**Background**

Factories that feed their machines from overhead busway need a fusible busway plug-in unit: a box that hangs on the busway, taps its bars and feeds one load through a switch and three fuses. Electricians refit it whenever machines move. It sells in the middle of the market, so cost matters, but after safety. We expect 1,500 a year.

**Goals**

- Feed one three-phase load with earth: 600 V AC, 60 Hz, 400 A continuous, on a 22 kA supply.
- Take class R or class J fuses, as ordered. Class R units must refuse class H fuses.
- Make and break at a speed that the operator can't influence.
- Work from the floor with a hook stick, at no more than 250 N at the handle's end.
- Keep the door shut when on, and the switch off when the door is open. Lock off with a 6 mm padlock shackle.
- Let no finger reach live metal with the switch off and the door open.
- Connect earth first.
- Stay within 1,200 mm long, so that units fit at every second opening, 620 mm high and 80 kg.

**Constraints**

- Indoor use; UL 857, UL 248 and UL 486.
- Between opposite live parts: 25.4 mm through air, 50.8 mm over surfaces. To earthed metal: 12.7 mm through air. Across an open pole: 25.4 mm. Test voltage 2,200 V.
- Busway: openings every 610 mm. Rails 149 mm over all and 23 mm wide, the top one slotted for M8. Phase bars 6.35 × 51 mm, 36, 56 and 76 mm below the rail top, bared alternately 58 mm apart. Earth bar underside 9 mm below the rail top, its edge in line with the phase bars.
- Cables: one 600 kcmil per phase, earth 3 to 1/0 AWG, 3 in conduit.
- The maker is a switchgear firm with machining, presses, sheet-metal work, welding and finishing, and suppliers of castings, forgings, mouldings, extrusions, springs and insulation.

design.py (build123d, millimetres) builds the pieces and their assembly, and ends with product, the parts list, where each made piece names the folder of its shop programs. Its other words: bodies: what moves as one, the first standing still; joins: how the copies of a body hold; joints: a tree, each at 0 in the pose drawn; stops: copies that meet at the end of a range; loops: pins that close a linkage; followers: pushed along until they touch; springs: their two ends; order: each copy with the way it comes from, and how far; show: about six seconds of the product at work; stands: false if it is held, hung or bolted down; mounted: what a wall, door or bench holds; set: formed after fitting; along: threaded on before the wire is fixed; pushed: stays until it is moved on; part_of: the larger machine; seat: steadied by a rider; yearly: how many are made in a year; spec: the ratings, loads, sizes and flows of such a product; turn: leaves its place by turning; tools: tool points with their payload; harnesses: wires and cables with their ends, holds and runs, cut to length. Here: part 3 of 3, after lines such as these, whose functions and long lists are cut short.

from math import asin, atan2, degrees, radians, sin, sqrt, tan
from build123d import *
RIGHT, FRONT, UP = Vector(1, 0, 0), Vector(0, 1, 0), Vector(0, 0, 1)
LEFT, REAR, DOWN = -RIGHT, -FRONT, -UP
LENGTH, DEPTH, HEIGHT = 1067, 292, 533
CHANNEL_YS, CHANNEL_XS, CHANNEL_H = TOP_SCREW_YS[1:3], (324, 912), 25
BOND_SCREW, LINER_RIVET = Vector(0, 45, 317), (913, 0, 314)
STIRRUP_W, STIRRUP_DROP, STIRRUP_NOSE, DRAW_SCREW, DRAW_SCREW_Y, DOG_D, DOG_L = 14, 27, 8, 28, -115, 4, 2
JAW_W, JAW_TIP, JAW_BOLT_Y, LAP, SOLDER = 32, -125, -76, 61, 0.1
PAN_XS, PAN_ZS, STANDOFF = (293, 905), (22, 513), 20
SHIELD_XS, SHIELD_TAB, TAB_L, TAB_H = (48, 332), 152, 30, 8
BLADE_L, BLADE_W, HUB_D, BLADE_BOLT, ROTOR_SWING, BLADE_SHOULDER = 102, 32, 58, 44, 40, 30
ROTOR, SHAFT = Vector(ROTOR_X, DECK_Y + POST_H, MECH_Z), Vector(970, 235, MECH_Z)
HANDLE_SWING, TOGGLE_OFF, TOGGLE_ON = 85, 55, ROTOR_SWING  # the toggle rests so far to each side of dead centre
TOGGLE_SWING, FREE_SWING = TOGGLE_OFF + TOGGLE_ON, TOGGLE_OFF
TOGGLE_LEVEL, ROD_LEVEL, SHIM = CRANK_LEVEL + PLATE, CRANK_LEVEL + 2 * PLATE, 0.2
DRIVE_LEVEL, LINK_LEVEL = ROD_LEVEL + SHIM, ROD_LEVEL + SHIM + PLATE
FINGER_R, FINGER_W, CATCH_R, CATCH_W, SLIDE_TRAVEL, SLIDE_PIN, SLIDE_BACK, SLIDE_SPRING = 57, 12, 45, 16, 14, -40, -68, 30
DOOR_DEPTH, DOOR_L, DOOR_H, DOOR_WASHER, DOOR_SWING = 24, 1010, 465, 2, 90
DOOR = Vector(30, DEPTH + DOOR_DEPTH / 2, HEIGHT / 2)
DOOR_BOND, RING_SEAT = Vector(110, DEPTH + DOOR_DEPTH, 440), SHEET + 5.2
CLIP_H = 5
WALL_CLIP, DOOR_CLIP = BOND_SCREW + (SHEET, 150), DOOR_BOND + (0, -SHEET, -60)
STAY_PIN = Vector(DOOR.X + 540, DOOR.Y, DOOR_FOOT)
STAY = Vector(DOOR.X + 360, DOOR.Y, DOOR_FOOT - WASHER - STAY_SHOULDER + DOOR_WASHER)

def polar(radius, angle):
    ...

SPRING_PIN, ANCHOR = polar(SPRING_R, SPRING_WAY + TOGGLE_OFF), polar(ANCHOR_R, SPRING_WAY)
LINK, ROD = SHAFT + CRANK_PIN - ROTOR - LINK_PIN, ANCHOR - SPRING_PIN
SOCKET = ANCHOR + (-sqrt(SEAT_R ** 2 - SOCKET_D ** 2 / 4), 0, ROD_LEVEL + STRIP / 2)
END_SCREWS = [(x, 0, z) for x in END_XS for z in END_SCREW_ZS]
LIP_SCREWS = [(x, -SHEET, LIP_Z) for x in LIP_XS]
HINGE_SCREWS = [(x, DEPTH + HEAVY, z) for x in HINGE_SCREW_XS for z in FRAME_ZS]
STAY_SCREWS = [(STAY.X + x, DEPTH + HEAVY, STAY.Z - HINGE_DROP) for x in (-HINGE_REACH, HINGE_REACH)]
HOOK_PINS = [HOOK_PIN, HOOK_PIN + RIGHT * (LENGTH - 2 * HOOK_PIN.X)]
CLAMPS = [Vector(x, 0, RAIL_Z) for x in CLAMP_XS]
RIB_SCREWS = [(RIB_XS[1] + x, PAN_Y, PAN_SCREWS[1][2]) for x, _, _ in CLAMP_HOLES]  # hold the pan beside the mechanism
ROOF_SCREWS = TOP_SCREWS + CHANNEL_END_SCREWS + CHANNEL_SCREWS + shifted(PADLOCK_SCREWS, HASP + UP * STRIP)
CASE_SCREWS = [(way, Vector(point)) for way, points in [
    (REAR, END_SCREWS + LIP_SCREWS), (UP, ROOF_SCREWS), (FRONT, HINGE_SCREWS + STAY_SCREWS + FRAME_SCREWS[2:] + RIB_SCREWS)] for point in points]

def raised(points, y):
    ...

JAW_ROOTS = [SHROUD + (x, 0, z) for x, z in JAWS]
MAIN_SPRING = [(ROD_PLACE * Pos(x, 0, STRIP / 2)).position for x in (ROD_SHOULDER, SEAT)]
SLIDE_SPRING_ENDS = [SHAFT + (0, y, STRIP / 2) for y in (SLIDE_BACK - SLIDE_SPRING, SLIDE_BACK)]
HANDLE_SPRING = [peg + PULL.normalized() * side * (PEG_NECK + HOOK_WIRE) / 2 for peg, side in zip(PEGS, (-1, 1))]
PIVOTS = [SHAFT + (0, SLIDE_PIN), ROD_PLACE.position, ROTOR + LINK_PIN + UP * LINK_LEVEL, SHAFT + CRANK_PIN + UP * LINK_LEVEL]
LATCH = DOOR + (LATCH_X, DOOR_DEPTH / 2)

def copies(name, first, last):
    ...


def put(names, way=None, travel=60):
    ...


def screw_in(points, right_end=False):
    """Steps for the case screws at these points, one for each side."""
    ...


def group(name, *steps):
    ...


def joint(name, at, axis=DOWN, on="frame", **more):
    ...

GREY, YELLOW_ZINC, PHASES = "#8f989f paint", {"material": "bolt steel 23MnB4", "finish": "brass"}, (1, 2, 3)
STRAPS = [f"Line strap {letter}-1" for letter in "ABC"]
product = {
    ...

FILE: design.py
    "joins": [
        # Shroud, hook bars, hook feet and axle are MIG welded, the ribs spot welded
        ["Hook foot-1", "Left hook-1", "weld"], ["Hook foot-2", "Right hook-1", "weld"], ["Axle-1", "Bridge-1", "weld"],
        ["Hook bar-1", "Left wall-1", "weld"], ["Hook bar-2", "Right wall-1", "weld"], *[[rib, "Body-1", "weld"] for rib in copies("Wall rib", 1, 2)],
        ["Upper shroud-1", "Lower shroud-1", "weld"], ["Shroud flange-1", "Body-1", "weld"],
        *[[f"{half} shroud-1", "Shroud flange-1", "weld"] for half in ("Upper", "Lower")],
        # Rivets carry the jaw leaves; tin-silver solder fills the laps and leaves the copper hard
        *[[leaf, STRAPS[i // 2], "solder"] for i, leaf in enumerate(copies("Jaw leaf", 1, 6))],
        *[[f"Jaw boss-{n}", f"{insert}-{n}", "overmould"] for n in PHASES for insert in ("Jaw stud", "Jaw sleeve", "Drive hex")],
        *[[nut, sheet, "press"] for nut, sheet in zip(copies("Clinch nut", 1, 7), 2 * ["Body-1"] + 5 * ["Pan-1"])],
        *[[standoff, "Pan-1", "press"] for standoff in copies("Standoff", 1, 6)],
        # Spring pins and grooved pins are a few tenths over their holes when free, and are drawn as fitted
        *[[pin, "Rotor-1", "press"] for pin in copies("Cross pin", 1, 2)],
        *[[f"Rejection pin-{n}", f"Load terminal-{n}", "press"] for n in PHASES],
        ["Plate peg-1", "Mechanism plate-1", "press"], ["Link peg-1", "Link-1", "press"],
        ["Drive pin-1", "Toggle-1", "press"], ["Shaft bush-1", "Top wall-1", "snap"],
        ["Cable clip-1", "Left wall-1", "glue"], ["Cable clip-2", "Door-1", "glue"],  # their own adhesive pads
        *[[pin, "Mechanism plate-1", "stake"] for pin in ("Pivot pin-1", "Rotor stop-1", "Rotor stop-2", "Handle stop-1")],
        ["Pivot pin-2", "Toggle-1", "stake"], ["Pivot pin-3", "Drive crank-1", "stake"], ["Pivot pin-4", "Handle crank-1", "stake"],
    ],
    "joints": [
        # The handle spring passes over centre at mid travel, and pulls the handle crank onto its stop at off and at on
        joint("handle", SHAFT, range=[0, HANDLE_SWING], holds_by=["Handle crank-1", "Handle stop-1"]),
        joint("link", PIVOTS[3], on="handle"),
        joint("drive", ROTOR + UP * DRIVE_LEVEL),
        joint("toggle", ROTOR + UP * TOGGLE_LEVEL, range=[-0.5, TOGGLE_SWING + 0.5]),
        joint("rotor", ROTOR, range=[0, ROTOR_SWING]),
        joint("rod", PIVOTS[1], on="toggle"),
        {"name": "seat", "type": "slide", "on": "rod", "moves": "seat", "at": MAIN_SPRING[1], "axis": ROD.normalized(), "range": [-40, 1]},
        {"name": "interlock", "type": "slide", "on": "frame", "moves": "interlock", "at": PIVOTS[0], "axis": FRONT, "range": [0, SLIDE_TRAVEL]},
        joint("door", DOOR, UP, range=[0, DOOR_SWING], after={"latch": 90}, holds_by="hand"),
        joint("stay", STAY, UP),
        joint("latch", LATCH, FRONT, on="door", range=[0, 90], holds_by=["Latch housing-1", "Latch knob-1"]),
        *[joint(f"jaw bolt {n}", root + FRONT * JAW_BOLT_Y, way, type="screw", pitch=1.25, range=[0, 7 * 360], comes_out=True)
          for n, root, way in zip(PHASES, JAW_ROOTS, (UP, UP, DOWN))],
        *[joint(f"hook pin {n}", at, UP, type="screw", pitch=1.25, range=[0, 16 * 360], comes_out=True) for n, at in enumerate(HOOK_PINS, 1)],
        *[each for n, at in enumerate(raised(CLAMPS, DRAW_SCREW_Y), 1) for each in (
            joint(f"stirrup {n}", at, REAR, type="slide", range=[0, 25], comes_out=True, after={f"clamp screw {n}": 5 * 360}),
            joint(f"clamp screw {n}", at + DOWN * STIRRUP_DROP, on=f"stirrup {n}", type="screw", pitch=1, range=[0, 25 * 360], comes_out=True))],
    ],
    "loops": [{"between": ["link", "drive"], "at": PIVOTS[2], "axis": UP},
              {"between": ["stay", "door"], "type": "slot", "at": [STAY_PIN.X, STAY.Y, STAY.Z], "axis": UP, "along": RIGHT}],
    "followers": [
        # Pushed to dead centre only; from there the main spring throws the toggle ahead
        {"joint": "toggle", "between": ["Drive pin-1", "Drive crank-1"], "pushed": True},
        {"joint": "rotor", "between": ["Rotor crank-1", "Drive pin-1"], "pushed": True},
        {"joint": "rod", "between": ["Guide rod-1", "Mechanism plate-1"], "pushed": True},  # the plate guides it through the spring seat
        {"joint": "seat", "between": ["Spring seat-1", "Mechanism plate-1"], "toward": 1},
        {"joint": "interlock", "between": ["Interlock slide-1", "Door catch-1"], "toward": 1},
    ],
    "stops": [
        *[{"joint": "handle", "at": at, "between": ["Handle crank-1", "Handle stop-1"]} for at in (0, HANDLE_SWING)],
        *[{"joint": "rotor", "at": at, "between": ["Rotor crank-1", "Rotor stop-1"]} for at in (0, ROTOR_SWING)],
        {"joint": "door", "at": 0, "between": ["Door-1", "Body-1"]},
        {"joint": "door", "at": DOOR_SWING, "between": ["Stay screw-1", "Door stay-1"]},
    ],
    "springs": [
        {"copy": "Main spring-1", "from": ["rod", MAIN_SPRING[0]], "to": ["seat", MAIN_SPRING[1]]},
        {"copy": "Slide spring-1", "from": ["frame", SLIDE_SPRING_ENDS[0]], "to": ["interlock", SLIDE_SPRING_ENDS[1]]},
        {"copy": "Handle spring-1", "from": ["frame", HANDLE_SPRING[0]], "to": ["link", HANDLE_SPRING[1]]},
    ],
    "order": [
        # The case
        put("Body-1"), put(copies("Clinch nut", 1, 2), FRONT), put(copies("Wall rib", 1, 2), FRONT),
        put("Shroud flange-1", REAR), put("Upper shroud-1", REAR), put("Lower shroud-1", REAR, 120),
        group("left wall", put("Left wall-1"), put("Hook bar-1", FRONT)), put("@left wall", LEFT),
        *screw_in(END_SCREWS), put("Bond screw-1", LEFT), put("Bond nut-1", RIGHT), put(["Bond nut-2", "Cable clip-1"], RIGHT),
        put("Liner-1", FRONT), put("Liner rivet-1", REAR),
        put(copies("Earth bolt", 1, 2), REAR), put(copies("Earth lug", 1, 2), FRONT), put(copies("Lug washer", 1, 2), FRONT),
        put(copies("Lock nut", 1, 2) + copies("Earth set screw", 1, 2), FRONT),
        put("Jaw block-1", REAR, 90), put(copies("Block screw", 1, 2), LEFT), put(copies("Block screw", 3, 4), RIGHT),
        put("Earth spring-1", REAR), put("Earth screw-1", UP), {"put": ["Earth nut-1"], "path": [DOWN * 15, REAR * 90]},
        # The poles
        *[step for n in PHASES for step in (
            group(f"chute {n}", put(f"Arc chute-{n}"), put(copies("Arc plate", 5 * n - 4, 5 * n), RIGHT), put(f"Vent plate-{n}", RIGHT),
                  put(copies("Vent screw", 2 * n - 1, 2 * n), RIGHT), put(f"Chute guard-{n}", LEFT), put(copies("Vent screw", 2 * n + 11, 2 * n + 12), LEFT)),
            group(f"pole {n}", put(f"Line base-{n}"), put([f"Hinge terminal-{n}", f"Fixed contact-{n}"], FRONT),
                  put(copies("Terminal bolt", 2 * n - 1, 2 * n) + copies("Terminal bolt", 2 * n + 11, 2 * n + 12), REAR, 90),
                  put(f"@chute {n}", FRONT, 160), put(copies("Base screw", 2 * n + 23, 2 * n + 24), FRONT),
                  {"put": copies("Switch blade", 2 * n - 1, 2 * n), "path": [polar(-55, ROTOR_SWING / 2), FRONT * 130]},
                  put(f"Blade spacer-{n}", FRONT), put(f"Blade bolt-{n}", DOWN), put(f"Contact spring-{n}", UP), put(f"Blade washer-{n}", UP)),
            group(f"load {n}", put(f"Load base-{n}"), put(f"Load terminal-{n}", FRONT), put(f"Rejection pin-{n}", FRONT),
                  put(copies("Terminal bolt", 2 * n + 5, 2 * n + 6) + copies("Terminal bolt", 2 * n + 17, 2 * n + 18), REAR, 90),
                  put(f"Load lug-{n}", FRONT), put(copies("Conical washer", 2 * n + 17, 2 * n + 18), FRONT),
                  put(copies("Terminal nut", 2 * n + 17, 2 * n + 18) + [f"Lug set screw-{n}"], FRONT)))],
        # The mechanism
        group("slide", put("Interlock slide-1"), put("Slide spring-1", REAR)),
        group("plate", put("Mechanism plate-1"), put(["Rotor stop-1", "Rotor stop-2", "Handle stop-1", "Plate peg-1"], UP), put("@slide", UP), put("Pivot pin-1", UP)),
        group("toggle", put("Toggle-1"), put("Drive pin-1", UP), put("Guide rod-1", UP), put("Pivot pin-2", UP),
              put("Main spring-1", ROD.normalized(), 170), put("Spring seat-1", ROD.normalized())),
        group("linkage", put("Link-1"), put(["Drive crank-1", "Handle crank-1"], DOWN), put(copies("Pivot pin", 3, 4) + ["Link peg-1"], UP)),
        group("bridge", put("Bridge-1"), put("Axle-1", UP)),
        group("switch", put("Pan-1"), put(copies("Standoff", 1, 6), FRONT), put(copies("Clinch nut", 3, 7), REAR),
              *[put(f"@{kind} {n}", FRONT, 220) for kind in ("pole", "load") for n in PHASES], put(copies("Base screw", 1, 24), REAR),
              put(copies("Barrier", 1, 2) + ["Top barrier-1", "Floor barrier-1", "Rotor bracket-1"], FRONT, 220), put("@plate", UP), put(copies("Machine screw", 9, 13), FRONT),
              put(copies("Rotor bush", 1, 2), UP, 20), put("Rotor-1", UP, 420), put(copies("Cross pin", 1, 2), polar(-1, ROTOR_SWING / 2), 45),
              {"put": copies("Blade nut", 1, 3), "path": [UP * 12, FRONT * 90]},  # the blades hang loose until the rotor is through them
              put("Rotor crank-1", UP),
              {"put": ["@toggle"], "turn": {"at": ROTOR + ANCHOR + UP * SOCKET.Z, "axis": UP.cross(ROD).normalized(), "angle": 5}, "path": [-ROD / 5 + UP * 3, UP * 60]},
              put(["Spacer-1", "Shim washer-1"], UP), put("@linkage", UP), put(["Axle spacer-1", "Handle shaft-1"], UP), put("Shaft clip-1", FRONT),
              put("@bridge", UP), put(copies("Machine screw", 14, 17), UP), put("Handle spring-1", UP)),
        {"put": ["@switch"], "path": [FRONT * (STANDOFF + 2), UP * HEIGHT]}, put(copies("Machine screw", 5, 8), REAR), *screw_in(RIB_SCREWS),
        # The jaws
        *[step for n in PHASES for step in (
            group(f"strap {n}", put(STRAPS[n - 1]), put(f"Jaw leaf-{2 * n - 1}", UP), put(f"Jaw leaf-{2 * n}", DOWN), put(copies("Lap rivet", 2 * n - 1, 2 * n), UP)),
            put(f"@strap {n}", FRONT, 430))],
        put(copies("Conical washer", 13, 18), FRONT), put(copies("Terminal nut", 13, 18), FRONT),
        {"put": ["Line shield-1"], "path": [FRONT * (TAB_H + 1), DOWN * 10, FRONT * 110]}, put(copies("Vent screw", 7, 12), FRONT),
        put(copies("Jaw nut", 1, 3) + copies("Jaw plate", 1, 3), REAR, 80), put(copies("Jaw cap", 1, 3), REAR, 80),
        *[step for n, way in zip(PHASES, (UP, UP, DOWN)) for step in (
            group(f"bolt {n}", put([f"Jaw stud-{n}", f"Drive hex-{n}"]), put(f"Jaw sleeve-{n}", -way), put(f"Jaw boss-{n}", UP)),
            put(f"Conical washer-{24 + n}", way), put(f"@bolt {n}", way, 80))],
        # Top, handle, mountings, fuses and door
        put("Top wall-1", UP), put(["Top channel-1", "Padlock bracket-1", "Shaft bush-1"], UP),
        *screw_in(LIP_SCREWS + ROOF_SCREWS), put("Padlock arm-1", UP), put("Handle-1", UP), put("Handle screw-1", UP),
        put(copies("Clamp bracket", 1, 2), REAR, 140), put(copies("Machine screw", 1, 4), REAR, 150),
        put(copies("Stirrup", 1, 2), REAR), put(copies("Clamp screw", 1, 2), DOWN, 40),
        put(copies("Fuse", 1, 3), FRONT, 260), put(copies("Fuse clamp", 1, 6), FRONT),
        put(copies("Conical washer", 1, 12), FRONT), put(copies("Terminal nut", 1, 12), FRONT),
        put(copies("Hinge bracket", 1, 3), FRONT), *screw_in(HINGE_SCREWS + STAY_SCREWS), put(copies("Hinge washer", 1, 2) + ["Door stay-1"], FRONT),
        put("Hinge screw-3", UP), put("Hinge nut-3", DOWN),
        group("door", put("Door-1"), put("Door catch-1", REAR), put(copies("Catch rivet", 1, 2), FRONT), put(["Latch housing-1", "Latch knob-1"], FRONT),
              put("Latch nut-1", REAR), put("Latch cam-1", REAR), put("Cam screw-1", REAR),
              put("Bond screw-2", FRONT), put("Bond nut-3", REAR), put(["Bond nut-4", "Cable clip-2"], REAR)),
        put("@door", FRONT), put("Hinge screw-1", UP), put("Hinge screw-2", DOWN), put("Hinge nut-1", DOWN, 15), put("Hinge nut-2", UP, 15),
        put(["Stay washer-1", "Hinge washer-3"], FRONT), put("Stay screw-1", DOWN),
        {"put": ["Lock nut-3"], "path": [UP * 20, REAR * 30, RIGHT * 550]},  # put on with the door open
        # The right end is shut once the interlock has been tried through it
        group("right wall", put("Right wall-1"), put("Hook bar-2", FRONT)), put("@right wall", RIGHT),
        *screw_in([point for _, point in CASE_SCREWS], right_end=True),
        *[step for n, side in enumerate(("Left", "Right"), 1) for step in (
            group(f"hook {n}", put(f"{side} hook-1"), put(f"Hook foot-{n}", DOWN), put(f"Hook pin-{n}", UP)), put(f"@hook {n}", REAR, 140))],
        {"put": copies("Hook screw", 1, 4), "path": [REAR * 25, UP * 70]},
    ],
    "harnesses": [{
        "name": "Door bond",
        "ends": {"case": {"on": "Bond screw-1", "by": "ring M6", "at": BOND_SCREW + RIGHT * RING_SEAT, "out": FRONT, "row": RIGHT},
                 "door": {"on": "Bond screw-2", "by": "ring M6", "at": DOOR_BOND + REAR * RING_SEAT, "out": DOWN, "row": REAR}},
        "holds": {"wall clip": {"by": "Cable clip-1", "at": WALL_CLIP + RIGHT * CLIP_H, "along": FRONT},
                  "door clip": {"by": "Cable clip-2", "at": DOOR_CLIP + REAR * CLIP_H, "along": UP}},
        "runs": [["case", 145, "wall clip", 230, "door clip", 51, "door"]],
        "wires": [["PE", "case.1", "door.1", "AWG10 green-yellow flex 600 V"]],
    }],
    "stands": False,
    "mounted": ["Left hook-1", "Right hook-1", *copies("Clamp bracket", 1, 2)],
    "part_of": "busway run",
    "spec": {
        "volts": 600, "amps": 400, "hz": 60, "ka": 22, "watts_lost": 170, "cooling": "AN", "ip": "IP20", "grams": 69000, "use": "indoor",
        "size": [LENGTH, None, HEIGHT + CHANNEL_H],
        "mates": [["Jaw leaf-1", "busway bar 6.35 x 51"], ["Earth spring-1", "busway earth bar"], ["Hook foot-1", "busway top rail"], ["Clamp bracket-1", "busway bottom rail"],
                  ["Hinge terminal-1", "UL 248 class R 400 A blade"], ["Load lug-1", "cable 600 kcmil"]],
        "swap": {"pull": FRONT, "grip": "Fuse-1", "release": "door", "live": False, "tools": True},
        "work": [{"drive": "handle", "by": "arm", "out": "rotor", "travel": ROTOR_SWING - 1}],
        "loads": [{"joint": "handle", "newtons": 250}],
    },
    "show": [
        {"move": {"handle": 66}, "seconds": 1}, {"move": {"handle": HANDLE_SWING}, "seconds": 0.3},
        {"move": {"handle": 30}, "seconds": 1}, {"move": {"handle": 0}, "seconds": 0.3},
        {"move": {"latch": 90}, "seconds": 0.4}, {"move": {"door": DOOR_SWING}, "seconds": 1.5},
        {"move": {"door": 0}, "seconds": 1.2}, {"move": {"latch": 0}, "seconds": 0.4},
    ],
}
for pin in ("Pivot pin", "Rotor stop", "Handle stop"):
    product["pieces"][pin]["set"] = True
